Subject: New LED wash light for small stages

Hello,

We supply schools, small theatres and mobile DJs, and need a colour wash light in the PAR can style: a compact can that floods a stage or wall with mixed red, green, blue and white. We expect to sell 20,000 a year. It should cost us no more than 80 euros to make.

One person rigs a dozen in an evening, so keep it under 4 kg. Standing with its beam raised about 20 degrees, it must fit a case bay 300 mm wide, 320 mm deep and 350 mm high. We want at least 110 W into the LEDs, at most 250 W from a 100 to 240 V supply, and an even beam of 20 to 30 degrees.

It must stand on the floor or hang from a truss clamp's M12 bolt with no extra parts. On the floor it aims from level to straight up, and stays put on a 5 degree ramp; hung, it aims from straight down to level. The user sets the angle without tools, and it must hold. Whatever it hangs by must take ten times its weight. There must also be a place for a steel safety cable, whose snap hook has an 8 mm nose, and it must survive a 0.3 m drop onto that cable.

It runs indoors for whole evenings at up to 40 °C, to IP20. Dust is a fact of life, so whatever cools it must be cleanable without disturbing the optics.

It takes DMX512 on 3-pin XLR and mains on twist-lock connectors, each in and out, all in the usual 24 mm panel cut-out with screws on 19 x 24 mm. Users set the address on the light, and it should also follow music without a desk.

Our works presses, machines, welds, paints and assembles. Around us are foundries, metal spinners, extruders, plastic and rubber moulders, glass pressers, platers and electronics firms.

Regards,
Purchasing

---

**What the stage asks of it**

At about 3.5 kg the light weighs 34 N, so whatever it hangs by must take 340 N. A 0.3 m drop puts 34 × 0.3 = 10 J into the safety cable. For a cable of 200 to 400 N/mm that is an estimated 2.0 to 2.9 kN, and I design the eye for 2.9 kN. About three quarters of the LED power becomes heat, which must leave a can full of electronics in a 40 °C room.

**Light and heat**

1. **Eighteen four-colour LEDs, in rings of 12 and 6.** A single large source would put all the heat into one patch of the sink. Eighteen make three strings of six. At about 3.2 V a die, six need 19 V, which leaves a 24 V supply room to regulate; seven would need 22.4 V. With 0.6 A a die, and red at 2.2 V, the power is 1.8 A × (13.2 + 3 × 19.2 V) = 127 W.

2. **One acrylic lens per LED.** The LEDs sit on radii of 70 and 36 mm, so neighbours are at least 36 mm apart and the 35 mm flanges clear by 1 mm. Faceted walls reflect and mix the side rays; domes bend the middle ones. A polycarbonate holder centres each lens on its LED and presses it against the face plate with two spring fingers.

3. **A fan, not bare fins.** The heat is about 95 W. Still air at some 6 W/m²K and 40 K needs 0.4 m² of fin; twelve fins of 34 x 156 mm have 0.13 m². Tripling them adds some 0.6 kg and uses up the mass allowance. An 80 mm fan blows on the extruded sink instead, and all 11 channels lie under it.

4. **A thin FR4 LED board.** It is 0.8 mm thick, with filled vias under each LED, and lies on the sink over thermal paste. A metal-core board would also serve, but FR4 lets one board maker supply all three boards.

**The can**

5. **Two die-cast halves that are one part.** A drum of 1 mm steel would weigh some 0.3 kg more and still meet 4 kg, but its lugs, bulkhead and pivot pads would become welded brackets. A one-piece casting needs slides for the side vents. Split in the upright plane, each half opens straight along x. Turned over about the beam, a half fits its twin: pip meets socket, and screw pocket meets thread. One die serves both sides, which helps the 80 euros. The wall is 2 mm, in A380.

6. **Intake and exhaust kept apart.** Air enters 20 slots in the rear panel, passes the supply, and goes through the fan into the fins. It leaves by slots in the front drum and cheeks. A cast bulkhead, shut by the chassis plate, divides the two.

7. **Fan and power electronics come out at the back.** Fan, supply and driver board sit on one chassis plate of 150 x 124 mm, which passes the rear opening. Eight screws and the lamp's plug free panel and plate; the optics stay put.

**Standing, hanging and holding**

8. **Two yokes on one axis.** A single yoke would need a separate floor stand. Spread, two yokes are the feet; folded, they are the hanger. The light hangs by the outer one, of S355 strip 26 x 3 mm. At 340 N a single strip would carry about 12 N m across the clamp hole; the 13 mm of strip beside the hole, 19.5 mm³, would see some 615 MPa, against a yield of 355. So a clamp plate, 60 mm of the same strip, is welded inside the crossbar across both its ends. As one body the two layers draw about 14 N m and have 78 mm³, which gives 180 MPa; loose on each other they would see 13.2 N m over 39 mm³, 340 MPa. Welded at the ends, they lie between. Loose layers of 2.5 mm would reach about 490, so only the inner yoke is 2.5 mm. Where the plate ends, the single strip carries 14 N m − 170 N × 30 mm = 9 N m, some 230 MPa. The inner crossbar steps up 11 mm in the middle, which leaves 25 mm for the clamp's bolt and a spanner.

9. **Friction instead of a ratchet.** An M8 knob on each side clamps both yokes and a nylon disc against the can. At 2.5 N m it pulls 2.5 / (0.2 × 0.008) = 1.6 kN. With friction of 0.2 at 13 mm radius, each side holds 4 N m. The can's centre of mass lies about 35 mm ahead of the pivot, so its weight asks for 1 N m.

10. **Sockets in one row, 32 mm below the axis.** With the beam upright, the panel is 88 mm above the floor and the plugs point down between the two feet.

11. **The safety eye loads the castings directly.** A 3 mm steel link sits in the seam on an M5 screw in double shear: 2900 / (2 × 14.2 mm²) = 102 MPa. The rear panel carries none of it.

**Power and control**

12. A bought 24 V, 200 W open-frame supply feeds LEDs, logic and fan, about 146 W with regulator losses. A 150 W unit would run at its limit. The driver board has one 1.8 A regulator per colour. The display board carries digits, four buttons and a microphone, plus a surge array beside its DMX plug.

**How the pieces are made at 20,000 a year**

- Half shells: pressure die casting, drilling, tapping, powder coat. This asks for even walls, and draft along x.
- Yokes: strip pierced, cropped and bent; inside bend radius 4.5 mm. The clamp plate is pierced and cropped from the outer yoke's strip and welded in before the yokes are coated.
- Face plate, rear panel, chassis plate, safety eye: pierced and blanked flat, with no bends. The three plates are then deburred, before any paint: raw edges would cut hands at cleaning. That is one more operation.
- Heat sink: extruded, sawn, drilled, tapped, corners milled.
- Lenses, holders, friction discs: injection moulded. Knobs: moulded over a standard bolt.
- Bought: LEDs, fan, supply, sockets, fuse holder, rivet nuts, standoffs, screws.

**Order of assembly**

1. Solder the LEDs, screw the LED board to the pasted sink, and add the face standoffs.
2. Build fan, supply and driver board onto the chassis plate.
3. Fit sockets, fuse, earth stud and display board to the rear panel, and wire it to the chassis.
4. Close the shells, fit the safety eye and its screw, then the seam screws and pivot nuts.
5. Load the lamp core from the front.
6. Screw in the chassis from the rear, plug in the lamp, and fit the panel.
7. Place holders and lenses, then the face plate with seven screws.
8. Add discs, yokes, washers and knobs. Test earth, insulation and DMX.

**Check against the brief**

- Cost: not costed. The shared casting, flat blanked sheet and catalogue units serve it; suppliers' prices must be added up against the 80 euros before release.
- Mass under 4 kg: met, 3.5 kg.
- Case bay of 300 x 320 x 350 mm: met, 270 wide, 280 deep, 307 mm high.
- Floor or truss with no extra parts: met; the yokes are the feet, and a 13 mm hole takes the M12 bolt.
- LED power of 110 W: met by calculation, 127 W. Mains power: about 165 W expected, against 250; to be measured. The bought supply takes 100 to 240 V.
- Beam and colour mixing: about 25 degrees estimated; to be tested.
- Aim: met on the floor and hung for the can itself, which turns 260 degrees between stops on the inner yoke. Straight up leaves 88 mm under the panel for plugs and leads; to be tested. If that is short, the yokes must be longer.
- 5 degree ramp: met by calculation. At worst, with the beam upright, the centre of mass is about 40 mm inside the rear foot and 170 mm up, so it tips at about 13 degrees. Not sliding takes friction of tan 5° = 0.09; painted steel on wood has some 0.2.
- Holding the angle: 8 N m against 1, set by hand knobs without tools; the friction is to be tested.
- Ten times the weight: the outer yoke passes by calculation, with 180 to 340 MPa across the clamp hole and 230 MPa beside the clamp plate, against a yield of 355. The upper figure, for loose layers, leaves only 4%. The whole path is to be load tested.
- Drop onto the cable: missed, as the castings reach yield round the eye's screw. The size that its bosses need is to be worked out, and the drop then tested. The hook's nose fits the 10 mm hole.
- 40 °C: air 10 K warmer, sink 25 K above that and 8 K across the board give about 83 °C at the LEDs; to be tested.
- IP20: met; open slots are under 6 mm wide, against a 12.5 mm probe.
- Cleaning: met, eight screws and one plug.
- Connectors: met, in and out each, in 24 mm holes with screws on 19 x 24 mm. Address and music: digits, buttons and microphone are provided; their working is to be tested.

**Weak spots**

The design lacks two changes that the light needs before release: the safety eye's bosses are still too small, and the LED strings have no current limits of their own.

- In the drop case the castings reach yield around the eye's screw. I don't accept that above people: before release its bosses must grow until 2.9 kN leaves a margin to yield, to be worked out; thicker metal there may bring pores. A pull across the seam bends the link, so it must be changed after a fall; whether link and slot hold while it bends is to be worked out too.
- If one die fails open, the other two strings of its colour are overloaded, at 0.9 A against a rated 0.7 A. Each string must get its own limit.
- The holders' fingers will creep and lose some force. What is left when warm must be worked out, and their 0.35 mm preload raised if it is too little.
- The die shuts off at only 1.5 degrees at the steepest vents, and will wear there first, so it needs exchangeable inserts there.
- The surge array limits a static discharge on the DMX line, but the transceiver still sees a short peak; this needs a discharge test.

design.py (build123d, millimetres) builds the pieces and their assembly, and ends with product, the parts list, where each made piece names the folder of its shop programs. Its other words: bodies: what moves as one, the first standing still; joins: how the copies of a body hold; joints: a tree, each at 0 in the pose drawn; after: joints that move first; holds_by: the pair that keeps a setting, or hand, or load; lifted: off the floor for this move; flexible: thin and springy; stops: copies that meet at the end of a range; cables: drawn only; order: each copy with the way it comes from, and how far; show: about six seconds of the product at work; set: formed after fitting; comes_out: pulls right out; in_place: wound, tied or threaded where it sits; yearly: how many are made in a year; spec: the ratings, loads, sizes and flows of such a product. Part 1 of 2:

FILE: design.py
"""LED PAR wash light, 18 x 10 W RGBW, in a die-cast can on a double yoke."""
import math
from functools import cache

from build123d import *


# The can's frame: x across, y back from the face plate along the beam's axis, z up.
# Can
WALL = 2
RIM_R, REAR_R, BORE_R = 102.5, 92, 99
FRONT_Y, CONE_Y, REAR_Y = -3, (49, 83), 188
REAR_ROUND, END_DRAFT = 6, 0.7
BAND_ANGLE, BAND_R = 24, (104.5, 95)
SPINE_Z, SPINE_X, SPINE_Y, SPINE_SLOPE, SPINE_FLARE, SPINE_DRAFT = 108, 29, 62, 19, 18, 2
CHEEK_R, CHEEK_Z, NECK_Z, CHEEK_Y, CHEEK_DRAFT = (108, 103), 40.5, 22, (-13.5, 72, 92), 8
PANEL_DEPTH, PANEL_DRAFT, PANEL_OUTLINE = 2, 25, [(-20, 25.5), (66, 29.5), (92, 5)]
GRIP_Y, GRIP_Z, GRIP_PITCH, GRIP_SIZE, GRIP_SLANT, GRIP_DEPTH = 16.5, 35.2, 10.5, (12, 3.5), 36, 0.8
CHEEK_SLOT_Y, CHEEK_SLOT_W, CHEEK_SLOT_PITCH = (45, 78), 5.5, 9.5
GROOVE_W, GROOVE_DEPTH = 5.5, 0.8
FRONT_GROOVES, FRONT_GROOVE_Y = [31 + 7.6 * k for k in range(5)], (5, 46)
REAR_GROOVES, REAR_GROOVE_Y = [27 + 8.3 * k for k in range(5)], (103, 177)
VENT_W, VENT_FROM, VENT_TO, VENT_BLUNT = 4.7, (27.5, 27.5, 23.5, 23.5, 23.5), 41, 1.4
PIVOT_Y, PAD_X, PAD_SIZE, PAD_DRAFT, PAD_WALL = 113, 104, (52, 48), 8, 3
NUT_AF, NUT_HEAD, NUT_FOLD, NUT_DEPTH, NUT_THREAD = 11, (16, 1.5), (14.8, 2), 13, 8  # hexagon rivet nut M8, as set
SEAM_SCREWS = [(54, 97.5), (160, 90.5)]  # y, z
BOSS_D, HEAD_ROOM_D, SEAM_FLOOR, SEAM_TAP = 8, 8.8, 4, 10
PIP_Z, PIP_D, PIP_H = 104, 3, 2.5
CORE_LUG, DECK_LUG, REAR_LUG, LUG_W, LUG_T = (86, 28), (66, 26), (30, 68), 9, (6, 5)  # x, z; thick for M4 and M3
BULKHEAD_T, BULKHEAD_LAP = 1.4, 5
GATE_R, GATE_W = 82, 76
M3_CLEAR, M4_CLEAR, M5_CLEAR, STUD_HOLE = 3.4, 4.5, 5.5, 8.5

# Safety eye, on a screw M5 across the seam
EYE_PIN, EYE_LEAN = (179, 88.5), 10  # y, z
EYE_T, EYE_L, EYE_ENDS, EYE_HOLE = 3, 25, (8, 12), 10  # thick, between the holes, radii of the ends, hole for a snap hook
EYE_FLOOR, EYE_ROOM_D, EYE_BOSS_D, EYE_TAP = 8, 9.4, 10, 11
EYE_WEB_Z, EYE_RIM_T = 90.5, 4.5

# Face and optics
FACE_D, SHEET, OPENING_D = 195, 1, 32.5
LENS_RINGS = [(70, 12, 15), (36, 6, 30)]  # radius, count, first angle
FACE_SCREW_R = 84
POST_H = 15
LENS_FLANGE_D, LENS_FLANGE_T, LENS_SPIGOT_D = 35, 1.5, 32
LENS_OUTER, LENS_INNER = [(11.1, 3.6), (13.7, 6.6), (15.8, 10.2)], [(4.8, 5.2), (7.1, 8.3), (8.9, 12)]  # radius and height of three points of each arc
LENS_FACETS, LENS_BANDS, LENS_GROOVE_R = 36, 5, 10.3
LENS_POCKET, LENS_WELL, LENS_BULGE = (4, 7.8), (4.5, 10.8), 1.3  # radius, height of the floor
HOLDER_WALL, HOLDER_BASE_R, HOLDER_KNEE, HOLDER_LIFT = 1.2, 13, (17.1, 7.5), 0.7  # the floor stands clear of the LED's leads
FINGER_R, FINGER_ARC, FINGER_W, FINGER_GAP, FINGER_PRELOAD = 8, 80, 2.5, 1, 0.35
LED_D, LED_H, LED_SPAN, LED_LANES = 8.4, 2.6, 14.6, (-3, -1, 1, 3)

# Core
BOARD_T, LED_BOARD_T, LED_BOARD_D, BOARD_SCREW_R = 1.6, 0.8, 194, 55
SINK_SIZE, SINK_CORNER, SINK_BASE = (182, 156), (39, 44), 4.5
FIN_COUNT, FIN_PITCH, FIN_H, FIN_T = 12, 7, 34, (2, 1.4)  # every channel lies under the fan
DECK_SIZE, DECK_R, DECK_EARTH, FAN_SCREW_HOLE = (150, 124), 46, (26, -50), 5.2
FAN_S, FAN_T, FAN_PITCH, FAN_BORE, FAN_HUB, FAN_FLANGE = 80, 25, 71.5, 76.4, 35, 4  # 80 mm fan
GUARD_CELL, GUARD_CORNER, GUARD_PITCH, GUARD_R = 8, 1, 9.6, 35  # hexagons, across flats; their middles lie within GUARD_R
SUPPLY_SIZE, SUPPLY_PITCH, SUPPLY_POST_H, DRIVER_POST_H = (101.6, 50.8), (95.25, 44.45), 35, 15  # 2 x 4 inch supply
DRIVER_SIZE = (104, 80)
DRIVER_PLUGS = {"power": (-27, 33), "lamp": (-2, 33), "fan": (-32, -34), "link": (-4, -34)}
LAMP_WIRES, LAMP_WIRE_PITCH = (31, 83), 4
LAMP_NOTCH_AT, LAMP_NOTCH_W, FAN_LEAD_AT, FAN_LEAD_HOLE = (-12, 54), 14, (-20, -49), 10
TIE_BUNDLE, TIE_W, TIE_T = 11, 2.5, 1
GROMMET = (6.5, 14, 2)  # bore, outside and lips

# Rear panel, as seen from behind
REAR_D, PANEL_T = 160, 2
SOCKET_HOLE, SOCKET_SCREW, SOCKET_FLANGE = 24, (9.5, 12), (26, 31, 2)  # D-size sockets
SOCKET_Z = -32  # in one row, so that all leads pass ahead of the inner yoke when the beam stands upright
SOCKETS = {"DMX in": (-16, SOCKET_Z), "DMX out": (-46, SOCKET_Z), "Mains in": (46, SOCKET_Z), "Mains out": (16, SOCKET_Z)}
SOCKET_DEPTH, SOCKET_TAGS = 22, [(-5, 2), (5, 2), (0, -5)]  # pins 1, 2 and 3 of a male XLR (IEC 61076-2-103)
FUSE_AT, FUSE_HOLE, FUSE_FLATS, FUSE_DEPTH, PANEL_EARTH, EARTH_LUG_Z = (0, -63), 12.7, 11.7, 26, (40, -54), 3.7
INLET_SLOT, INLET_PITCH, INLET_FIELDS = (28, 5), 8, [(57, -11, 6), (53, 37, 1), (46.8, 45, 1), (15.6, 45, 2)]  # x, lowest z, rows
DISPLAY_Z, DISPLAY_SIZE, DISPLAY_PITCH, DISPLAY_POST_H = 12, (80, 54), (70, 44), 10
DIGITS_AT, DIGITS_WINDOW, FILTER_SIZE = (0, 10), (51, 19.5), (59, 27, 0.5)
BUTTONS, MIC_AT = [(x, -12) for x in (-21, -7, 7, 21)], (33, -4)
DISPLAY_PLUGS = {"link": (0, -22), "dmx": (-23, -22)}
DMX_TVS_AT = (-29.5, -16)  # the TVS array beside the DMX plug

# Yokes and knobs
YOKE_W, YOKE_R, YOKE_END, YOKE_CORNER, CLAMP_HOLE = 26, 4.5, 16, 5, 13  # for an M12 clamp bolt
INNER_T, OUTER_T = 2.5, 3  # the light hangs by the outer yoke
CLAMP_PLATE_L = 60  # it doubles the outer yoke's strip round the clamp hole
INNER_L, OUTER_L, STEP_X, STEP_H = 166, 186, (46, 62), 11
DISC_D, DISC_T, WASHER_T = 42, 3, 1.6
KNOB_R, KNOB_WAIST, KNOB_SCALLOP, KNOB_HUB_D, KNOB_SKIRT, KNOB_H = 28, 15, 15, 17, (9.5, 17.5), 21
KNOB_WALL, BOLT_SEAT, BOLT_L = 2.2, 11, 35

TILT, OUTER_LEAN, KNOB_TURN, TILT_RANGE = 22.4, 33.2, 50, [-79, 181]


def sin(a):
    return math.sin(math.radians(a))


def cos(a):
    return math.cos(math.radians(a))


def tan(a):
    return math.tan(math.radians(a))


def polar(r, a):
    return r * cos(a), r * sin(a)


def corners(x, y):
    return [(i * x, j * y) for i in (-1, 1) for j in (-1, 1)]


# Places that follow from the sizes
LED_BOARD_Y = SHEET + POST_H
SINK_Y = LED_BOARD_Y + LED_BOARD_T
WING_Y = SINK_Y + SINK_BASE
FAN_Y = WING_Y + FIN_H + 3
DECK_Y = FAN_Y + FAN_T
DECK_BACK_Y = DECK_Y + SHEET
SUPPLY_Y = DECK_BACK_Y + SUPPLY_POST_H
DRIVER_Y = SUPPLY_Y + BOARD_T + DRIVER_POST_H
PANEL_Y = REAR_Y - 2
PANEL_FACE_Y = PANEL_Y + PANEL_T
DISPLAY_Y = PANEL_Y - DISPLAY_POST_H - BOARD_T
EYE_TAPER = math.degrees(math.asin((EYE_ENDS[1] - EYE_ENDS[0]) / EYE_L))
INNER_X = PAD_X + DISC_T
OUTER_X = INNER_X + INNER_T
KNOB_X = OUTER_X + OUTER_T + WASHER_T
LEDS = [(r, first + 360 / count * k) for r, count, first in LENS_RINGS for k in range(count)]
FACE_SCREWS = [(0, 0), *(polar(FACE_SCREW_R, 60 * k) for k in range(6))]
BOARD_SCREWS = [polar(BOARD_SCREW_R, 60 * k) for k in range(6)]
FAN_SCREWS = corners(FAN_PITCH / 2, FAN_PITCH / 2)
GUARD_CELLS = [cell for i in range(-4, 5) for j in range(-4, 5) for cell in [(GUARD_PITCH * (i + j / 2), GUARD_PITCH * j * sin(60))] if math.hypot(*cell) < GUARD_R]
SUPPLY_SCREWS = corners(SUPPLY_PITCH[0] / 2, SUPPLY_PITCH[1] / 2)
DISPLAY_HOLES = corners(DISPLAY_PITCH[0] / 2, DISPLAY_PITCH[1] / 2)
DISPLAY_SCREWS = [(x, DISPLAY_Z + z) for x, z in DISPLAY_HOLES]
SOCKET_SCREWS = [(x - s * SOCKET_SCREW[0], z + s * SOCKET_SCREW[1]) for x, z in SOCKETS.values() for s in (-1, 1)]
LUGS = [(CORE_LUG, WING_Y, LUG_T[0], 4), (DECK_LUG, DECK_Y, -LUG_T[1], 3), (REAR_LUG, PANEL_Y, -LUG_T[1], 3)]  # place, seat, way to its back, thread
UP = (Align.CENTER, Align.CENTER, Align.MIN)
DOWN = (Align.CENTER, Align.CENTER, Align.MAX)


# ---------------------------------------------------------------- the can
def peg(sketch, start, end, draft):
    """The sketch (y, z) stands at x = start, and narrows by its draft on the way to x = end."""
    with BuildPart() as solid:
        extrude(sketch.sketch.faces(), amount=abs(end - start), taper=draft)
    return Plane.YZ.offset(start) * (solid.part if end > start else solid.part.mirror(Plane.XY))


def between(front, rear):
    """The room between two end faces that lean in along x, the way the die opens."""
    lean = 120 * tan(END_DRAFT)
    with BuildPart() as room:
        with BuildSketch():
            Polygon((0, rear), (0, front), (120, front + lean), (120, rear - lean), align=None)
        extrude(amount=120, both=True)
    return room.part


def drum(front_r, rear_r, inset, angle):
    """Front drum, cone and rear drum, turned from the seam toward +x."""
    with BuildPart() as turned:
        with BuildSketch(Plane.ZY) as outline:
            Polygon((0, FRONT_Y - 1), (front_r - inset, FRONT_Y - 1), (front_r - inset, CONE_Y[0]), (rear_r - inset, CONE_Y[1]),
                    (rear_r - inset, REAR_Y + 0.5 - inset), (0, REAR_Y + 0.5 - inset), align=None)
            fillet(outline.vertices().group_by(Axis.Y)[-1].sort_by(Axis.X)[-1], REAR_ROUND - inset)
            fillet([v for v in outline.vertices() if abs(v.Y - CONE_Y[0]) < 1], 8)
        revolve(axis=Axis.Y, revolution_arc=angle)
    return turned.part


def spine(inset):
    top, flank, tail = SPINE_Z - inset, SPINE_X - inset, SPINE_Y + 22 / tan(SPINE_SLOPE)
    with BuildSketch() as side:
        Polygon((-10, 70), (tail, 70), (tail, top - 22), (SPINE_Y, top), (-10, top), align=None)
    with BuildPart() as ridge:
        with BuildSketch(Plane.XZ):
            Polygon((0, 70), (flank + (top - 70) * tan(SPINE_FLARE), 70), (flank, top), (0, top), align=None)
        extrude(amount=150, both=True)
        add(peg(side, 0, 45, SPINE_DRAFT), mode=Mode.INTERSECT)
    return ridge.part


def cheek_cone(inset, front=CHEEK_Y[0]):
    with BuildPart() as cone:
        with BuildSketch():
            Polygon((0, front - 3), (CHEEK_R[0] - inset, front), (CHEEK_R[1] - inset, CHEEK_Y[2]), (CHEEK_R[1] - inset, PIVOT_Y), (0, PIVOT_Y), align=None)
        revolve(axis=Axis.Y)
    return cone.part


def both_sides(half, grow):
    with BuildSketch() as outline:
        Polygon(*[(y, -z) for y, z in half], *half[::-1], align=None)
        offset(amount=grow, kind=Kind.INTERSECTION)
    return outline


@cache
def cheek(inset):
    """The raised side of the can with its sunken panel; it runs on forward as the gel frame lip."""
    outline = [(-25, CHEEK_Z), (CHEEK_Y[1], CHEEK_Z), (CHEEK_Y[2], NECK_Z), (PIVOT_Y - 8, NECK_Z - 2)]
    with BuildPart() as panel:
        add(peg(both_sides(PANEL_OUTLINE, 10 * tan(PANEL_DRAFT) + inset), 110, 94, PANEL_DRAFT))
        add(cheek_cone(inset + PANEL_DEPTH, CHEEK_Y[0] - 1), mode=Mode.SUBTRACT)
    with BuildPart() as side:
        add(peg(both_sides(outline, 23 * tan(CHEEK_DRAFT) - inset), 75, 110, CHEEK_DRAFT))
        add(cheek_cone(inset, CHEEK_Y[0] + inset), mode=Mode.INTERSECT)
        add(panel.part, mode=Mode.SUBTRACT)
    return side.part


@cache
def can_form(inset):
    """Half of the can's outside (inset 0), or of the room inside it (inset WALL)."""
    with BuildSketch() as pad:
        with Locations((PIVOT_Y, 0)):
            RectangleRounded(PAD_SIZE[0] - 2 * inset, PAD_SIZE[1] - 2 * inset, 7 - inset)
    with BuildPart() as form:
        add(drum(*BAND_R, inset, BAND_ANGLE - inset * 0.6))
        add(spine(inset))
        mirror(about=Plane.XY)
        add(drum(RIM_R, REAR_R, inset, 180))
        add(peg(pad, PAD_X - 22, PAD_X - (inset and PAD_WALL), PAD_DRAFT))
        if inset:
            add(cheek(inset))
        add(between(FRONT_Y + inset, REAR_Y - inset), mode=Mode.INTERSECT)
        if not inset:
            add(cheek(0))
    return form.part


def groove(radius, angle, span):
    # A shallow groove along the drum; its flank on the side of the cheek runs out the way the die opens
    x, z = polar(radius - GROOVE_DEPTH / 2, angle)
    floor, edge = radius - GROOVE_DEPTH, GROOVE_W / 2 - 0.3
    with BuildSketch() as outline:
        with Locations((sum(span) / 2, z + 0.1)):
            RectangleRounded(span[1] - span[0], GROOVE_W * cos(angle) + GROOVE_DEPTH * sin(angle) + 0.5, 1.4)
    with BuildPart() as cut:
        with BuildSketch(Plane.XZ.rotated((0, -angle, 0))):
            Polygon((floor, -9), (floor + 4, -9), (floor + 4, edge + 1), (floor, edge), align=None)
        extrude(amount=-REAR_Y)
        add(peg(outline, x + 6, x - 6, 2), mode=Mode.INTERSECT)
    return cut.part


def vent(k, side=0):
    """The slot at the rear end of a front groove, open along x. Cavity (side 1) and core (-1) share the steepest, which blunts its edges."""
    x, z = polar(RIM_R - 1.5, FRONT_GROOVES[k])
    with BuildSketch() as slot:
        with Locations(((VENT_FROM[k] + VENT_TO) / 2, z + VENT_BLUNT * side)):
            SlotOverall(VENT_TO - VENT_FROM[k], VENT_W * cos(FRONT_GROOVES[k]) + 0.3 + VENT_BLUNT * abs(side))
    return peg(slot, x + 6 * side, x - 2 * side, 1.5) if side else peg(slot, x + 6, x - 7, 1.5)


def at_seam_screws(side, d, reach, screws=SEAM_SCREWS):
    """A round of d at the upper (side 1) or lower seam screws, drawn out toward the outside by reach (front, rear)."""
    with BuildSketch() as rounds:
        for (y, z), more in zip(screws, reach):
            with Locations((y, side * (z + more / 2))):
                SlotOverall(d + more, d, rotation=90) if more else Circle(d / 2)
    return rounds


@cache
def shell_outside():
    """What the die's cavity half forms: grooves, vents, cheek slots, grips and the rivet nut's hole."""
    with BuildSketch() as slots:
        with Locations(*[(sum(CHEEK_SLOT_Y) / 2, CHEEK_SLOT_PITCH * (k - 1.5)) for k in range(4)]):
            SlotOverall(CHEEK_SLOT_Y[1] - CHEEK_SLOT_Y[0], CHEEK_SLOT_W)
        with Locations((PIVOT_Y, 0)):
            RegularPolygon(NUT_AF / 2 + 0.14, 6, major_radius=False)
    with BuildSketch() as dents:
        with Locations(*[(GRIP_Y + GRIP_PITCH * k, GRIP_Z) for k in range(5)]):
            SlotOverall(*GRIP_SIZE, rotation=GRIP_SLANT)
    with BuildPart() as grips:
        add(peg(dents, 106, 94, 2))
        add(cheek_cone(GRIP_DEPTH), mode=Mode.SUBTRACT)
    grooves = [*(groove(RIM_R, a, FRONT_GROOVE_Y) for a in FRONT_GROOVES), *(groove(REAR_R, a, REAR_GROOVE_Y) for a in REAR_GROOVES)]
    with BuildPart() as outside:
        add(can_form(0))
        with BuildSketch(Plane.ZX.offset(REAR_Y)):  # a land on the rear rim, where the gate is trimmed off
            Circle(GATE_R)
            Rectangle(GATE_W, REAR_R, align=(Align.CENTER, Align.MIN), mode=Mode.INTERSECT)
        extrude(amount=-WALL)
        for cuts in ([*grooves, grips.part], [*map(vent, range(4)), vent(4, 1)]):
            add(cuts + [cut.mirror(Plane.XY) for cut in cuts], mode=Mode.SUBTRACT)
        add(peg(slots, PAD_X + 1, PAD_X - 8, 2), mode=Mode.SUBTRACT)
        # Pockets and holes for the upper seam screws
        add([peg(at_seam_screws(1, HEAD_ROOM_D + 1.6, (0, 12)), SEAM_FLOOR + 46, SEAM_FLOOR, 1),
             peg(at_seam_screws(1, M4_CLEAR + 0.3, (0, 0)), SEAM_FLOOR + 1, -1, 2)], mode=Mode.SUBTRACT)
        # The same for the safety eye's screw
        seat = EYE_T / 2 + EYE_FLOOR
        add([peg(at_seam_screws(1, EYE_ROOM_D + 1.6, [12], [EYE_PIN]), seat + 46, seat, 1),
             peg(at_seam_screws(1, M5_CLEAR + 0.4, [0], [EYE_PIN]), seat + 1, -1, 1.5)], mode=Mode.SUBTRACT)
    return outside.part


def lugs(x, z, seat, back):
    """Two lugs with a flat seat at y = seat and a drafted back; they run out along x into the wall."""
    with BuildPart() as block:
        for reach, grow in ((-LUG_W / 2, 0), (40, 1)):
            with BuildSketch(Plane.YZ.offset(x + reach)):
                with Locations((seat + (back + math.copysign(grow, back)) / 2, z)):
                    Rectangle(abs(back) + grow, LUG_W + 2 * grow)
        loft(ruled=True)
        mirror(about=Plane.XY)
    return block.part


def bulkhead():
    # A wall across the can, which the chassis plate shuts: air comes in at the rear panel and leaves by the front slots
    (x, z), slope = [s / 2 - BULKHEAD_LAP for s in DECK_SIZE], tan(END_DRAFT)
    rear = DECK_Y - 0.1 - DECK_SIZE[0] / 2 * slope
    with BuildPart() as wall:
        with BuildSketch():
            Polygon((0, rear), (0, rear - BULKHEAD_T), (120, rear - BULKHEAD_T - 120 * slope), (120, rear + 120 * slope), align=None)
        extrude(amount=120, both=True)
        with BuildSketch(Plane.XZ) as window:
            Polygon((0, z + 0.5), (0, -z - 0.5), (x, 1 - z), (x, z - 1), align=None)
            fillet(window.vertices().group_by(Axis.X)[-1], DECK_R - BULKHEAD_LAP)
        extrude(amount=-REAR_Y, mode=Mode.SUBTRACT)
    return wall.part


def pip(side):
    # The pip at the upper seam (side 1), and the socket at the lower that takes the other half's
    with BuildSketch() as root:
        with Locations((SEAM_SCREWS[0][0], side * PIP_Z)):
            Circle(PIP_D / 2 if side > 0 else PIP_D / 2 + 0.05)
    return peg(root, 0, -PIP_H if side > 0 else PIP_H + 0.5, 4)


def eye_boss(d):
    # A boss of d round the safety eye's screw fills the rear corner; a web ties it to the seam screw's boss, and a thicker rim to the rear lug
    (y, z), grow = EYE_PIN, 60 * tan(1)
    with BuildSketch() as boss:
        with Locations((y - d / 2 - grow, z - d / 2 - grow)):
            RectangleRounded(30, 30, d / 2 + grow, align=Align.MIN)
        with Locations((SEAM_SCREWS[1][0], EYE_WEB_Z - grow), (REAR_Y - EYE_RIM_T - grow, REAR_LUG[1])):
            Rectangle(20, 20, align=Align.MIN)
    return peg(boss, 60, 0, 1)


def eye_slot():
    # Half of the slot in the seam, in which the safety eye can turn toward the pull; the lower slot stays empty
    with BuildSketch() as slot:
        with Locations(tuple(c - EYE_ENDS[0] - 1.5 for c in EYE_PIN)):
            RectangleRounded(30, 30, 2, align=Align.MIN)
    return peg(slot, 0, EYE_T / 2, 3)

@cache
def shell_room():
    # What the die's core half forms: gel frame slot, bores, bulkhead, lugs, seam bosses and the safety eye's slot
    with BuildPart() as gel_slot:
        add(cheek(WALL))
        with BuildSketch():
            Polygon((0, -20), (110, -20), (110, FRONT_Y + 0.8), (0, FRONT_Y + 4), align=None)
        extrude(amount=50, both=True, mode=Mode.INTERSECT)
    with BuildPart() as room:
        add([can_form(WALL), gel_slot.part, vent(4, -1), vent(4, -1).mirror(Plane.XY)])
        add([eye_boss(EYE_ROOM_D + 2 * WALL), eye_boss(EYE_BOSS_D).mirror(Plane.XY)], mode=Mode.SUBTRACT)
        with BuildSketch(Plane.ZY):
            Polygon((0, -60), (BORE_R, -60), (BORE_R, 5), (REAR_D / 2 + 0.6, 5), (REAR_D / 2 + 0.6, REAR_Y + 50), (0, REAR_Y + 50), align=None)
        revolve(axis=Axis.Y, revolution_arc=180)
        add([lugs(*place, seat, back) for place, seat, back, _ in LUGS], mode=Mode.SUBTRACT)
        add([peg(at_seam_screws(side, d + 1.7, (12, 12)), 50, 0, 1) for side, d in ((1, HEAD_ROOM_D + 2 * WALL), (-1, BOSS_D))], mode=Mode.SUBTRACT)
        add(bulkhead(), mode=Mode.SUBTRACT)
        add([eye_slot(), eye_slot().mirror(Plane.XY)])
    return room.part

def make_half_shell():
    """One casting for both sides: turned over about the beam, its screw pockets and pip meet its twin's threads and socket."""
    with BuildPart() as tapped:
        for (x, z), seat, back, d in LUGS:
            with Locations((x, seat + back / 2, z), (x, seat + back / 2, -z)):
                Cylinder(d / 2, abs(back) + 2, rotation=(90, 0, 0))
        with Locations(*[Plane.YZ.shift_origin((0, y, -z)) for y, z in SEAM_SCREWS]):
            Cylinder(2, SEAM_TAP, align=UP)  # M4
            Cylinder(1.65, SEAM_TAP + 2.5, align=UP)
        with Locations(Plane.YZ.offset(EYE_T / 2) * Pos(EYE_PIN[0], -EYE_PIN[1])):
            Cylinder(2.5, EYE_TAP, align=UP)  # M5
            Cylinder(2.1, EYE_TAP + 2.5, align=UP)
    with BuildPart() as shell:
        add(shell_outside())
        add([shell_room(), tapped.part, pip(-1)], mode=Mode.SUBTRACT)
        add(pip(1))
    return shell.part


# ---------------------------------------------------------------- face and optics
def make_face_plate():
    with BuildPart() as plate:
        with BuildSketch():
            Circle(FACE_D / 2)
            with Locations(*[polar(r, a) for r, a in LEDS]):
                Circle(OPENING_D / 2, mode=Mode.SUBTRACT)
            with Locations(*FACE_SCREWS):
                Circle(M3_CLEAR / 2, mode=Mode.SUBTRACT)
        extrude(amount=SHEET)
    return plate.part


def faceted_cone(points):
    wall = Edge.make_three_point_arc(*points)
    with BuildPart() as cone:
        for band in (wall @ (k / LENS_BANDS) for k in range(LENS_BANDS + 1)):
            with BuildSketch(Plane.XY.offset(band.Y)):
                RegularPolygon(band.X, LENS_FACETS)
        loft(ruled=True)
    return cone.part


def make_lens():
    """A beam of about 25 degrees: faceted walls reflect and mix the side rays, and two domes bend the middle ones. z = 0 is the LED board's face."""
    seat, root = POST_H - LENS_FLANGE_T, LENS_INNER[-1][1]
    with BuildPart() as lens:
        add(faceted_cone(LENS_OUTER))
        with Locations((0, 0, seat)):
            Cone(LENS_SPIGOT_D / 2 - 0.1, LENS_SPIGOT_D / 2, seat - LENS_OUTER[-1][1], align=DOWN)  # it centres the lens in the holder
            Cylinder(LENS_FLANGE_D / 2, LENS_FLANGE_T, align=UP)
        # A groove from behind parts the reflecting wall into two tiers, so that no wall is over 6 thick
        Cone(LENS_GROOVE_R + 0.3, LENS_GROOVE_R, root, align=UP, mode=Mode.SUBTRACT)
        add(faceted_cone(LENS_INNER))
        with BuildSketch(Plane.XZ):  # the pocket over the LED and the well in the face
            for r, floor, mouth in ((*LENS_POCKET, LENS_INNER[0][1]), (*LENS_WELL, POST_H)):
                with BuildLine():
                    crown = (0, floor + math.copysign(LENS_BULGE, mouth - floor))
                    TangentArc(crown, (r, floor), tangent=(1, 0))
                    Polyline((r, floor), (r + 0.2, mouth), (0, mouth), crown)
                make_face()
        revolve(mode=Mode.SUBTRACT)
    return lens.part


HOLDER_RIM_R = LENS_SPIGOT_D / 2 + 0.1 + HOLDER_WALL


def holder_form(inset):
    top, floor = POST_H - LENS_FLANGE_T, HOLDER_LIFT + inset
    with BuildPart() as form:
        with BuildSketch(Plane.XZ):
            Polygon((0, floor), (HOLDER_BASE_R - inset * 0.7, floor), (HOLDER_KNEE[0] - inset, HOLDER_KNEE[1]), (HOLDER_RIM_R - inset, top), (0, top), align=None)
        revolve()
        if not inset:
            with Locations((0, 0, floor)), PolarLocations(FINGER_R, 2):
                Cone(0.7, 1, HOLDER_LIFT + FINGER_PRELOAD, align=DOWN)  # the fingers' feet, drawn free
    return form.part


def holder_room():
    """The floor's hole finds the LED; two slots each free a spring finger, which presses the lens against the face plate."""
    with BuildPart() as room:
        add(holder_form(HOLDER_WALL))
        with BuildSketch(Plane.XY.offset(HOLDER_LIFT)):
            Circle(LED_D / 2 + 0.15)
            for tip in (0, 180):
                SlotArc(Edge.make_circle(FINGER_R, start_angle=tip, end_angle=tip + FINGER_ARC), FINGER_W + 2 * FINGER_GAP)
                SlotArc(Edge.make_circle(FINGER_R, start_angle=tip, end_angle=tip + FINGER_ARC + 20), FINGER_W, mode=Mode.SUBTRACT)
        extrude(amount=HOLDER_WALL)
    return room.part


def make_lens_holder():
    with BuildPart() as holder:
        add(holder_form(0))
        add(holder_room(), mode=Mode.SUBTRACT)
    return holder.part


def make_led():
    with BuildPart() as led:
        with Locations((0, 0, LED_H)):
            Sphere(2.9, arc_size1=0, align=UP)
        Cylinder(LED_D / 2, LED_H, align=UP)
        with Locations(*[(x, 0) for x in LED_LANES]):
            Box(1, LED_SPAN, 0.3, align=UP)
    return led.part


# ---------------------------------------------------------------- core
def make_led_board():
    with BuildPart() as board:
        with BuildSketch():
            Circle(LED_BOARD_D / 2)
            with Locations(*FACE_SCREWS, *BOARD_SCREWS):
                Circle(1.6, mode=Mode.SUBTRACT)
            with Locations(*corners(*CORE_LUG)):
                Circle(M4_CLEAR / 2, mode=Mode.SUBTRACT)
        extrude(amount=LED_BOARD_T)
    return board.part


def sink_section():
    """The extrusion's outline, as x and height."""
    half, (root, tip), top = SINK_SIZE[0] / 2, FIN_T, SINK_BASE + FIN_H
    points = [(-half, SINK_BASE), (-half, 0), (half, 0), (half, SINK_BASE)]
    for k in range(FIN_COUNT):
        x = ((FIN_COUNT - 1) / 2 - k) * FIN_PITCH
        points += [(x + root / 2, SINK_BASE), (x + tip / 2, top), (x - tip / 2, top), (x - root / 2, SINK_BASE)]
    return points


def make_heat_sink():
    with BuildPart() as sink:
        with BuildSketch(Plane.XZ):
            Polygon(*sink_section(), align=None)
        extrude(amount=SINK_SIZE[1] / 2, both=True)
        with BuildSketch():
            (x, y), (dx, dy) = [s / 2 for s in SINK_SIZE], SINK_CORNER
            Polygon((x - dx, y), (x, y - dy), (x, y), align=None)
            mirror(about=Plane.XZ)
            mirror(about=Plane.YZ)
            with Locations(*FACE_SCREWS, *BOARD_SCREWS):
                Circle(1.5)  # M3
            with Locations(*corners(*CORE_LUG)):
                Circle(M4_CLEAR / 2)
        extrude(amount=SINK_BASE, mode=Mode.SUBTRACT)
    return sink.part


DECK_HOLES = [(FAN_SCREW_HOLE, FAN_SCREWS), (M3_CLEAR, [*SUPPLY_SCREWS, *corners(*DECK_LUG)]), (M4_CLEAR, [DECK_EARTH]), (FAN_LEAD_HOLE, [FAN_LEAD_AT])]


def make_chassis_plate():
    # It carries fan, supply and driver board, and comes out with them through the rear opening
    with BuildSketch() as cell:  # a honeycomb guard over the fan's intake keeps the wires out of the blades
        RegularPolygon(GUARD_CELL / 2, 6, major_radius=False, rotation=30)
        fillet(cell.vertices(), GUARD_CORNER)
    with BuildPart() as plate:
        with BuildSketch():
            RectangleRounded(*DECK_SIZE, DECK_R)
            with Locations(*GUARD_CELLS):
                add(cell.sketch, mode=Mode.SUBTRACT)
            for d, places in DECK_HOLES:
                with Locations(*places):
                    Circle(d / 2, mode=Mode.SUBTRACT)
            with Locations((LAMP_NOTCH_AT[0], DECK_SIZE[1] / 2)):
                SlotCenterToCenter(DECK_SIZE[1] - 2 * LAMP_NOTCH_AT[1], LAMP_NOTCH_W, rotation=90, mode=Mode.SUBTRACT)
        extrude(amount=SHEET)
    return plate.part


def small_board(size, holes):
    with BuildPart() as board:
        with BuildSketch():
            Rectangle(*size)
            with Locations(*holes):
                Circle(1.6, mode=Mode.SUBTRACT)
        extrude(amount=BOARD_T)
    return board.part


def make_driver_board():
    return small_board(DRIVER_SIZE, SUPPLY_SCREWS)


def make_display_board():
    return small_board(DISPLAY_SIZE, DISPLAY_HOLES)


def make_power_supply():
    # Its parts face the fan and stand in the air that it draws; only board, plugs and the tallest parts are drawn
    with BuildPart() as supply:
        add(small_board(SUPPLY_SIZE, SUPPLY_SCREWS))
        with Locations((0, 0, BOARD_T)):
            with Locations((12, 0)):
                Box(28, 30, 27, align=UP)  # transformer
            with Locations((-2, -22), (-2, 22)):
                Box(60, 3, 27, align=UP)  # heat sinks
            with Locations((-15, 8), (-28, -8)):
                Cylinder(8, 25, align=UP)  # bulk capacitor and choke
            with Locations((34, -8), (34, 8)):
                Cylinder(5, 20, align=UP)
            with Locations((-46, 0), (46, 0)):
                Box(8, 20, 10, align=UP)  # mains and output plugs
    return supply.part


def make_fan_frame():
    with BuildPart() as frame:
        with BuildSketch(Plane.XY, Plane.XY.offset(FAN_T - FAN_FLANGE)):
            RectangleRounded(FAN_S, FAN_S, 3.5)
            with Locations(*FAN_SCREWS):
                Circle(2.15, mode=Mode.SUBTRACT)
        extrude(amount=FAN_FLANGE)
        Cylinder(FAN_S / 2 - 0.2, FAN_T, align=UP)
        Cylinder(FAN_BORE / 2, FAN_T, align=UP, mode=Mode.SUBTRACT)
        Cylinder(FAN_HUB / 2, 3, align=UP)
        for angle in (0, 90):
            Box(FAN_BORE + 1, 4, 3, rotation=(0, 0, angle), align=UP)
    return frame.part


def make_fan_rotor():
    low, high = 3.4, FAN_T - 0.5
    with BuildPart() as blade:
        for r, lean in ((FAN_HUB / 2 - 5, 55), (FAN_BORE / 2, 35)):
            with BuildSketch(Plane((r, 0, (low + high) / 2), (0, cos(lean), sin(lean)), (1, 0, 0))):
                Rectangle(18 / sin(lean), 1.2)
        loft()
        Cylinder(FAN_BORE / 2 - 1, FAN_T, align=UP, mode=Mode.INTERSECT)
    with BuildPart() as rotor:
        with Locations((0, 0, low)):
            Cylinder(FAN_HUB / 2, high - low, align=UP)
        with PolarLocations(0, 7):
            add(blade.part)
    return rotor.part


def make_post(length, stud=0):
    """Brass hexagon standoff M3, 5.5 across flats."""
    with BuildPart() as post:
        with BuildSketch():
            RegularPolygon(2.75, 6, major_radius=False, rotation=30)
        extrude(amount=length)
        with Locations((0, 0, length)):
            Hole(1.5, 6 if stud else length)
        if stud:
            Cylinder(1.5, stud, align=DOWN)
    return post.part


# ---------------------------------------------------------------- rear panel
INLETS = [(s * x, z + INLET_PITCH * k) for x, z, rows in INLET_FIELDS for k in range(rows) for s in (-1, 1)]
PANEL_HOLES = [(SOCKET_HOLE, list(SOCKETS.values())), (M4_CLEAR, [PANEL_EARTH, *[(x, DISPLAY_Z + z) for x, z in BUTTONS]]),
               (M3_CLEAR, [*SOCKET_SCREWS, *DISPLAY_SCREWS, *corners(*REAR_LUG)]), (2, [(MIC_AT[0], DISPLAY_Z + MIC_AT[1])])]
WINDOW_AT = (DIGITS_AT[0], DISPLAY_Z + DIGITS_AT[1])


def make_rear_panel():
    with BuildSketch() as fuse_hole:  # its flats keep the holder from turning
        Circle(FUSE_HOLE / 2)
        Rectangle(FUSE_HOLE + 1, FUSE_FLATS, mode=Mode.INTERSECT)
    with BuildPart() as panel:
        with BuildSketch():
            Circle(REAR_D / 2)
            for d, places in PANEL_HOLES:
                with Locations(*places):
                    Circle(d / 2, mode=Mode.SUBTRACT)
            with Locations(*INLETS):
                SlotOverall(*INLET_SLOT, mode=Mode.SUBTRACT)
            with Locations(WINDOW_AT):
                RectangleRounded(*DIGITS_WINDOW, 1, mode=Mode.SUBTRACT)
            with Locations(FUSE_AT):
                add(fuse_hole.sketch, mode=Mode.SUBTRACT)
        extrude(amount=PANEL_T)
    return panel.part


def make_display_filter():
    with BuildPart() as window:
        with BuildSketch():
            RectangleRounded(*FILTER_SIZE[:2], 2)
        extrude(amount=FILTER_SIZE[2])
    return window.part


def make_socket(kind):
    """D-size flanged socket; z = 0 is the panel's outer face."""
    with BuildPart() as socket:
        with BuildSketch():
            RectangleRounded(*SOCKET_FLANGE[:2], 3.5)
            with Locations(*[(-s * SOCKET_SCREW[0], s * SOCKET_SCREW[1]) for s in (-1, 1)]):
                Circle(1.6, mode=Mode.SUBTRACT)
        extrude(amount=SOCKET_FLANGE[2])
        Cylinder(SOCKET_HOLE / 2 - 0.3, SOCKET_DEPTH, align=DOWN)
        with Locations((0, 0, SOCKET_FLANGE[2])):
            Hole(9.7, 18)
            if kind == "male":
                with Locations(*[(x * 0.8, y * 0.8, -3) for x, y in SOCKET_TAGS]):
                    Cylinder(1.2, 15, align=DOWN)
            else:
                Cylinder(7.8 if kind == "female" else 5.5, 18, align=DOWN)
                with Locations((0, 11.5)):
                    Box(6, 2, 3, align=UP)  # latch
            if kind == "female":
                with Locations(*[(x * 0.8, y * 0.8) for x, y in SOCKET_TAGS]):
                    Hole(1.3, 14)
        with Locations(*[(x, y, -SOCKET_DEPTH) for x, y in SOCKET_TAGS]):
            Box(2.8, 0.8, 5, align=DOWN)
    return socket.part


def make_fuse_holder():
    with BuildPart() as holder:
        Cylinder(6, 10, align=DOWN)
        Box(13, FUSE_FLATS - 0.4, 10, align=DOWN, mode=Mode.INTERSECT)
        Cylinder(7.5, 3, align=UP)
        Cylinder(6, 9, align=UP)
        Cylinder(5, FUSE_DEPTH, align=DOWN)
        with Locations((-3, 0, -FUSE_DEPTH), (3, 0, -FUSE_DEPTH)):
            Box(0.5, 2.8, 5, align=DOWN)
    return holder.part


def make_nut(d, flats, height):
    with BuildPart() as nut:
        with BuildSketch():
            RegularPolygon(flats / 2, 6, major_radius=False)
            Circle(d / 2, mode=Mode.SUBTRACT)
        extrude(amount=height)
    return nut.part


def make_lock_nut(d, flats, height):
    with BuildPart() as nut:
        add(make_nut(d, flats, 0.6 * height))
        Cylinder(0.45 * flats, height, align=UP)
        Hole(d / 2)
    return nut.part


def make_safety_eye():
    # A steel link for the safety cable's hook; its small end is clamped between the two half shells
    ends = list(zip((0, EYE_L), EYE_ENDS, (M5_CLEAR, EYE_HOLE)))
    flank = [(x - r * sin(EYE_TAPER), r * cos(EYE_TAPER)) for x, r, _ in ends]
    with BuildPart() as eye:
        with BuildSketch():
            Polygon(*[(x, -y) for x, y in flank], *flank[::-1], align=None)
            for x, r, hole in ends:
                with Locations((x, 0)):
                    Circle(r)
                    Circle(hole / 2, mode=Mode.SUBTRACT)
        extrude(amount=EYE_T)
    return eye.part


def make_cable_tie():
    with BuildPart() as tie:
        Cylinder(TIE_BUNDLE / 2 + TIE_T, TIE_W)
        with Locations((TIE_BUNDLE / 2 + 2, 0)):
            Box(3.6, 5, 4.7)
        Hole(TIE_BUNDLE / 2)
    return tie.part


def make_grommet():
    bore, outside, lip = GROMMET
    with BuildPart() as grommet:
        Cylinder(FAN_LEAD_HOLE / 2, SHEET, align=UP)
        with Locations((0, 0, -lip), (0, 0, SHEET)):
            Cylinder(outside / 2, lip, align=UP)
        Hole(bore / 2)
    return grommet.part


def make_earth_lug():
    with BuildPart() as terminal:
        with BuildSketch():
            Circle(4)
            with Locations((5, 0)):
                Rectangle(4, 3)
            Circle(2.15, mode=Mode.SUBTRACT)
        extrude(amount=0.8)
        with BuildSketch(Plane.YZ.offset(6.5)):
            with Locations((0, 1.7)):
                Circle(2.15)
        extrude(amount=10)
    return terminal.part


# ---------------------------------------------------------------- yokes and knobs
def strip(path, thickness, radius, width):
    """A bent strip. Its middle runs along path (x, z); radius is inside the bends."""
    with BuildPart() as bent:
        with BuildSketch(Plane.XZ):
            with BuildLine():
                FilletPolyline(*path, radius=radius + thickness / 2)
                offset(amount=thickness / 2, side=Side.BOTH, kind=Kind.INTERSECTION)
            make_face()
        extrude(amount=width / 2, both=True)
    return bent.part


def yoke_path(x, length, thickness, stepped):
    x, z = x + thickness / 2, thickness / 2 - length
    half = [(x, YOKE_END), (x, z)] + [(STEP_X[1], z), (STEP_X[0], z + STEP_H)] * stepped
    return [(-u, v) for u, v in half] + half[::-1]


INNER_PATH, OUTER_PATH = yoke_path(INNER_X, INNER_L, INNER_T, True), yoke_path(OUTER_X, OUTER_L, OUTER_T, False)


def make_yoke(path, thickness):
    """The pivot's axis is x; the legs point to -z."""
    with BuildPart() as yoke:
        add(strip(path, thickness, YOKE_R, YOKE_W))
        with BuildSketch(Plane.YZ):
            with Locations((0, YOKE_END)):
                RectangleRounded(YOKE_W, 250, YOKE_CORNER, align=(Align.CENTER, Align.MAX))
            Circle(STUD_HOLE / 2, mode=Mode.SUBTRACT)
        extrude(amount=KNOB_X, both=True, mode=Mode.INTERSECT)
        Hole(CLAMP_HOLE / 2, 250)
    return yoke.part


def make_inner_yoke():
    return make_yoke(INNER_PATH, INNER_T)


def make_outer_yoke():
    return make_yoke(OUTER_PATH, OUTER_T)


def make_clamp_plate():
    """A piece of the outer yoke's strip, welded inside its crossbar; z = 0 lies on the crossbar."""
    with BuildPart() as plate:
        with BuildSketch():
            Rectangle(CLAMP_PLATE_L, YOKE_W)
            Circle(CLAMP_HOLE / 2, mode=Mode.SUBTRACT)
        extrude(amount=OUTER_T)
    return plate.part


def make_friction_disc():
    with BuildPart() as disc:
        with BuildSketch(Plane.XZ):
            bore, r = NUT_HEAD[0] / 2 + 0.1, DISC_D / 2  # it sits on the rivet nut's head
            Polygon((bore, 0), (r, 0), (r - 0.1, DISC_T - 0.6), (r - 0.7, DISC_T), (bore + 0.1, DISC_T), align=None)
        revolve()
    return disc.part


def knob_form(inset):
    """Four lobes under a domed top; z = 0 is the hub's face."""
    with BuildPart() as form:
        with BuildSketch(Plane.XY.offset(KNOB_SKIRT[0])) as lobes:
            Circle(KNOB_R - inset)
            with PolarLocations(KNOB_WAIST + KNOB_SCALLOP, 4, 45):
                Circle(KNOB_SCALLOP + inset, mode=Mode.SUBTRACT)
            fillet(lobes.vertices(), 3.5 - inset)
        extrude(amount=KNOB_H + 0.5 - KNOB_SKIRT[0], taper=1.5)
        with BuildSketch(Plane.XZ):
            with BuildLine():
                top, rim = (0, KNOB_H - inset), (KNOB_R + 1, KNOB_SKIRT[1] - inset)
                TangentArc(top, rim, tangent=(1, 0))
                Polyline(rim, (KNOB_R + 1, 0), (0, 0), top)
            make_face()
        revolve(mode=Mode.INTERSECT)
    return form.part


def knob_hub():
    with BuildPart() as hub:
        Cone(KNOB_HUB_D / 2, KNOB_HUB_D / 2 + 1, KNOB_H - 1.2, align=UP, rotation=(0, 0, 20))
    return hub.part

def make_knob():
    with BuildPart() as knob:
        add(knob_form(0))
        add(knob_form(KNOB_WALL), mode=Mode.SUBTRACT)  # cored from behind
        add(knob_hub())
        with Locations((0, 0, BOLT_SEAT)):
            add(make_bolt(), mode=Mode.SUBTRACT)
    return knob.part


# ---------------------------------------------------------------- fasteners
def make_bolt():
    with BuildPart() as bolt:
        with BuildSketch():
            RegularPolygon(6.5, 6, major_radius=False)
        extrude(amount=5.3)
        Cylinder(4, BOLT_L, align=DOWN)
    return bolt.part


def make_screw(d, length, head_d, head_h):
    """Pan head with a cross recess."""
    with BuildPart() as screw:
        Cylinder(head_d / 2, head_h, align=UP)
        fillet(screw.edges().sort_by(Axis.Z)[-1], head_h / 2)
        with Locations((0, 0, head_h)):
            for angle in (0, 90):
                Box(d, d / 4, head_h * 0.6, rotation=(0, 0, angle), align=DOWN, mode=Mode.SUBTRACT)
        Cylinder(d / 2, length, align=DOWN)
    return screw.part


def make_cap_screw(d, length, head_d, key):
    with BuildPart() as screw:
        Cylinder(head_d / 2, d, align=UP)
        with BuildSketch(Plane.XY.offset(d)):
            RegularPolygon(key / 2, 6, major_radius=False)
        extrude(amount=-d / 2, mode=Mode.SUBTRACT)
        Cylinder(d / 2, length, align=DOWN)
    return screw.part


def make_rivet_nut():
    """z = 0 is under the head; the neck has folded against the back of the pad."""
    with BuildPart() as nut:
        with BuildSketch():
            RegularPolygon(NUT_AF / 2, 6, major_radius=False)
        extrude(amount=-NUT_DEPTH)
        Cylinder(NUT_HEAD[0] / 2, NUT_HEAD[1], align=UP)
        with Locations((0, 0, -PAD_WALL)):
            Cylinder(NUT_FOLD[0] / 2, NUT_FOLD[1], align=DOWN)
        Hole(4)
        with Locations((0, 0, NUT_THREAD - NUT_DEPTH)):
            Cylinder(4.5, NUT_DEPTH, align=UP, mode=Mode.SUBTRACT)
    return nut.part


def make_washer(bore, d):
    with BuildPart() as washer:
        Cylinder(d / 2, WASHER_T, align=UP)
        Hole(bore / 2)
    return washer.part


def make_toothed_washer(bore, d, thickness):
    """Pressed flat; its teeth bite through the paint."""
    with BuildPart() as washer:
        with BuildSketch():
            Circle(d / 2)
            Circle(bore / 2, mode=Mode.SUBTRACT)
            with PolarLocations(d / 2, 10):
                Rectangle(d / 5, 0.5, mode=Mode.SUBTRACT)
        extrude(amount=thickness)
    return washer.part


# ---------------------------------------------------------------- the pose
PIVOT_Z = OUTER_L * cos(OUTER_LEAN) + YOKE_W / 2 * sin(OUTER_LEAN)

INNER_LEAN = math.degrees(math.acos(PIVOT_Z / math.hypot(INNER_L, YOKE_W / 2)) + math.atan(YOKE_W / 2 / INNER_L))  # both feet on the floor
PIVOT = Pos(0, 0, PIVOT_Z)
CAN = PIVOT * Rot(-TILT, 0, 0) * Pos(0, -PIVOT_Y, 0)


def fore(y, u=0, v=0):
    """A place in the can whose z looks forward."""
    return CAN * Plane((u, y, v), (1, 0, 0), (0, -1, 0)).location


def aft(y, u=0, v=0):
    """A place in the can whose z looks backward; u runs to the right as seen from behind."""
    return CAN * Plane((-u, y, v), (-1, 0, 0), (0, 1, 0)).location


def sides(x):
    """On the pivot's axis, right and left, with z looking outward."""
    return [CAN * Plane((s * x, PIVOT_Y, 0), (0, 1, 0), (s, 0, 0)).location for s in (1, -1)]


LAMPS = [fore(LED_BOARD_Y, *polar(r, a)) * Rot(0, 0, a) for r, a in LEDS]
KNOBS = [place * Rot(0, 0, KNOB_TURN) for place in sides(KNOB_X)]
EARTHS = [aft(PANEL_Y, *PANEL_EARTH) * Rot(0, 180, 0), aft(DECK_BACK_Y, *DECK_EARTH)]
EYE = CAN * Plane.YZ.offset(-EYE_T / 2).location * Pos(*EYE_PIN) * Rot(0, 0, EYE_LEAN)
POST_TIE = (-SUPPLY_PITCH[0] / 2 - TIE_BUNDLE / 2 + 2.75, DECK_Y + 18, -SUPPLY_PITCH[1] / 2)  # round the mains wires and a standoff

if __name__ == "__main__":
    lens, holder, led, knob, bolt = make_lens(), make_lens_holder(), make_led(), make_knob(), make_bolt()
    disc, washer, lug_ring = make_friction_disc(), make_washer(8.4, 16), make_earth_lug()
    m3_toothed, m4_toothed = make_toothed_washer(3.2, 6, 0.4), make_toothed_washer(4.3, 8, 0.5)
    m3x6, m3x10 = (make_screw(3, length, 5.6, 2.4) for length in (6, 10))
    m4x12, fan_screw = make_screw(4, 12, 8, 3.1), make_screw(4.8, 9.5, 9.1, 4)
    shell, m3_nut, m4_nut, rivet_nut = make_half_shell(), make_lock_nut(3, 5.5, 4), make_nut(4, 7, 3.2), make_rivet_nut()
    face_post, supply_post, driver_post, display_post = make_post(POST_H, 6), make_post(SUPPLY_POST_H), make_post(DRIVER_POST_H, 6), make_post(DISPLAY_POST_H)
    assembly = Compound(children=[
        PIVOT * Rot(INNER_LEAN, 0, 0) * make_inner_yoke(),  # Inner yoke-1
        PIVOT * Rot(-OUTER_LEAN, 0, 0) * make_outer_yoke(),  # Outer yoke-1
        PIVOT * Rot(-OUTER_LEAN, 0, 0) * Pos(0, 0, OUTER_T - OUTER_L) * make_clamp_plate(),  # Clamp plate-1
        CAN * shell,  # Half shell-1
        CAN * Rot(0, 180, 0) * shell,  # Half shell-2
        *[CAN * Plane((s * SEAM_FLOOR, y, s * z), z_dir=(s, 0, 0)).location * m4x12 for s in (1, -1) for y, z in SEAM_SCREWS],  # Seam screw
        *[place * rivet_nut for place in sides(PAD_X)],  # Pivot nut
        *[place * disc for place in sides(PAD_X)],  # Friction disc
        *[place * washer for place in sides(KNOB_X - WASHER_T)],  # Washer
        *[place * knob for place in KNOBS],  # Knob
        *[place * Pos(0, 0, BOLT_SEAT) * bolt for place in KNOBS],  # Knob bolt
        fore(SHEET) * make_face_plate(),  # Face plate-1
        *[fore(0, *at) * m3x6 for at in FACE_SCREWS],  # Face screw
        *[fore(LED_BOARD_Y, *at) * face_post for at in FACE_SCREWS],  # Face standoff
        *[place * lens for place in LAMPS],  # Lens
        *[place * holder for place in LAMPS],  # Lens holder
        *[place * led for place in LAMPS],  # LED
        fore(SINK_Y) * make_led_board(),  # LED board-1
        *[fore(LED_BOARD_Y, *at) * m3x6 for at in BOARD_SCREWS],  # Board screw
        *[fore(LED_BOARD_Y, *at) * m4x12 for at in corners(*CORE_LUG)],  # Core screw
        aft(SINK_Y) * make_heat_sink(),  # Heat sink-1
        aft(DECK_Y) * make_chassis_plate(),  # Chassis plate-1
        *[aft(DECK_BACK_Y, *at) * m3_toothed for at in corners(*DECK_LUG)],  # Toothed chassis washer
        *[aft(DECK_BACK_Y + 0.4, *at) * m3x6 for at in corners(*DECK_LUG)],  # Chassis screw
        aft(DECK_Y, *FAN_LEAD_AT) * make_grommet(),  # Grommet-1
        aft(FAN_Y) * make_fan_frame(),  # Fan frame-1
        aft(FAN_Y) * make_fan_rotor(),  # Fan rotor-1
        *[aft(DECK_BACK_Y, *at) * fan_screw for at in FAN_SCREWS],  # Fan screw
        *[aft(DECK_BACK_Y, *at) * supply_post for at in SUPPLY_SCREWS],  # Supply standoff
        *[fore(DECK_Y, *at) * m3x6 for at in SUPPLY_SCREWS],  # Deck screw
        fore(SUPPLY_Y + BOARD_T) * make_power_supply(),  # Power supply-1
        fore(POST_TIE[1], *POST_TIE[::2]) * Rot(0, 0, 180) * make_cable_tie(),  # Cable tie-1
        *[aft(SUPPLY_Y + BOARD_T, *at) * driver_post for at in SUPPLY_SCREWS],  # Driver standoff
        aft(DRIVER_Y) * make_driver_board(),  # Driver board-1
        *[aft(DRIVER_Y + BOARD_T, *at) * m3x6 for at in SUPPLY_SCREWS],  # Driver screw
        aft(PANEL_Y) * make_rear_panel(),  # Rear panel-1
        *[aft(PANEL_FACE_Y, *at) * m3_toothed for at in corners(*REAR_LUG)],  # Toothed panel washer
        *[aft(PANEL_FACE_Y + 0.4, *at) * m3x6 for at in corners(*REAR_LUG)],  # Panel screw
        EYE * make_safety_eye(),  # Safety eye-1
        EYE * Pos(0, 0, EYE_T + EYE_FLOOR) * make_cap_screw(5, 20, 8.5, 4),  # Eye screw-1
        aft(PANEL_Y - FILTER_SIZE[2], *WINDOW_AT) * make_display_filter(),  # Display filter-1
        aft(DISPLAY_Y, 0, DISPLAY_Z) * make_display_board(),  # Display board-1
        *[aft(DISPLAY_Y + BOARD_T, *at) * display_post for at in DISPLAY_SCREWS],  # Display standoff
        *[aft(PANEL_FACE_Y, *at) * m3x6 for at in DISPLAY_SCREWS],  # Standoff screw
        *[fore(DISPLAY_Y, *at) * m3x6 for at in DISPLAY_SCREWS],  # Display screw
        aft(PANEL_FACE_Y, *SOCKETS["DMX in"]) * make_socket("male"),  # DMX in-1
        aft(PANEL_FACE_Y, *SOCKETS["DMX out"]) * make_socket("female"),  # DMX out-1
        aft(PANEL_FACE_Y, *SOCKETS["Mains in"]) * make_socket("mains"),  # Mains in-1
        aft(PANEL_FACE_Y, *SOCKETS["Mains out"]) * make_socket("mains"),  # Mains out-1
        *[aft(PANEL_FACE_Y + SOCKET_FLANGE[2], *at) * m3x10 for at in SOCKET_SCREWS],  # Socket screw
        *[aft(PANEL_Y, *at) * Rot(180, 0, 20) * m3_nut for at in SOCKET_SCREWS],  # Socket nut
        aft(PANEL_FACE_Y, *FUSE_AT) * make_fuse_holder(),  # Fuse holder-1
        aft(PANEL_Y - 3, *FUSE_AT) * make_nut(12, 14, 3),  # Fuse holder nut-1
        *[place * Pos(0, 0, -t) * Rot(180, 0, 0) * m4x12 for place, t in zip(EARTHS, (PANEL_T, SHEET))],  # Earth screw
        *[place * Pos(0, 0, z) * m4_toothed for z in (0, EARTH_LUG_Z + 0.8) for place in EARTHS],  # Toothed washer
        *[place * Pos(0, 0, z) * m4_nut for z in (0.5, EARTH_LUG_Z + 1.3) for place in EARTHS],  # Earth nut
        *[place * Pos(0, 0, EARTH_LUG_Z) * lug_ring for place in EARTHS],  # Earth lug
    ])

BLACK = "#1c1c1e paint"


def at(x, y, z):
    """A point of the can's frame."""
    return list((CAN * Pos(x, y, z)).position)


def way(x, y, z):
    """A direction of the can's frame."""
    return list(Vector(x, y, z).rotate(Axis.X, -TILT))


def copies(name, count):
    return [f"{name}-{k + 1}" for k in range(count)]


def made(folder, material, finish):
    return {"folder": folder, "material": material, "finish": finish}


def unit(name, material, finish, grams, *threads):
    """A bought unit; each thread is (male, d, pitch, from z, to z)."""
    return {"bought": name, "material": material, "finish": finish, "grams": grams,
            "threads": [{"male": male, "d": d, "pitch": pitch, "from": [0, 0, a], "to": [0, 0, b]} for male, d, pitch, a, b in threads]}


def post(length, stud):
    if stud:
        return unit(f"male-female hexagon standoff M3 x {length} + 6, 5.5 across flats, brass", "brass", "brass", 0.22 * length, (True, 3, 0.5, -0.75, -6), (False, 3, 0.5, length, length - 6))
    return unit(f"hexagon standoff M3 x {length}, female-female, 5.5 across flats, brass", "brass", "brass", 0.18 * length, (False, 3, 0.5, 0, length))


def lead(colour, d, *route):
    """A wire in the can. Each stop of its route is a point and the way that the wire runs there."""
    return {"d": d, "finish": f"{colour} plastic", "through": [["can", at(*point), way(*heading)] for point, heading in route]}


def tag(socket, pin):
    """The end of a solder tag. Mains: 1 live, 2 neutral, 3 earth. XLR: 1 screen, 2 data -, 3 data +; the female socket mirrors the male."""
    (x, z), (u, v) = SOCKETS[socket], SOCKET_TAGS[pin - 1]
    return -x - (-u if socket == "DMX out" else u), PANEL_FACE_Y - SOCKET_DEPTH - 5, z + v
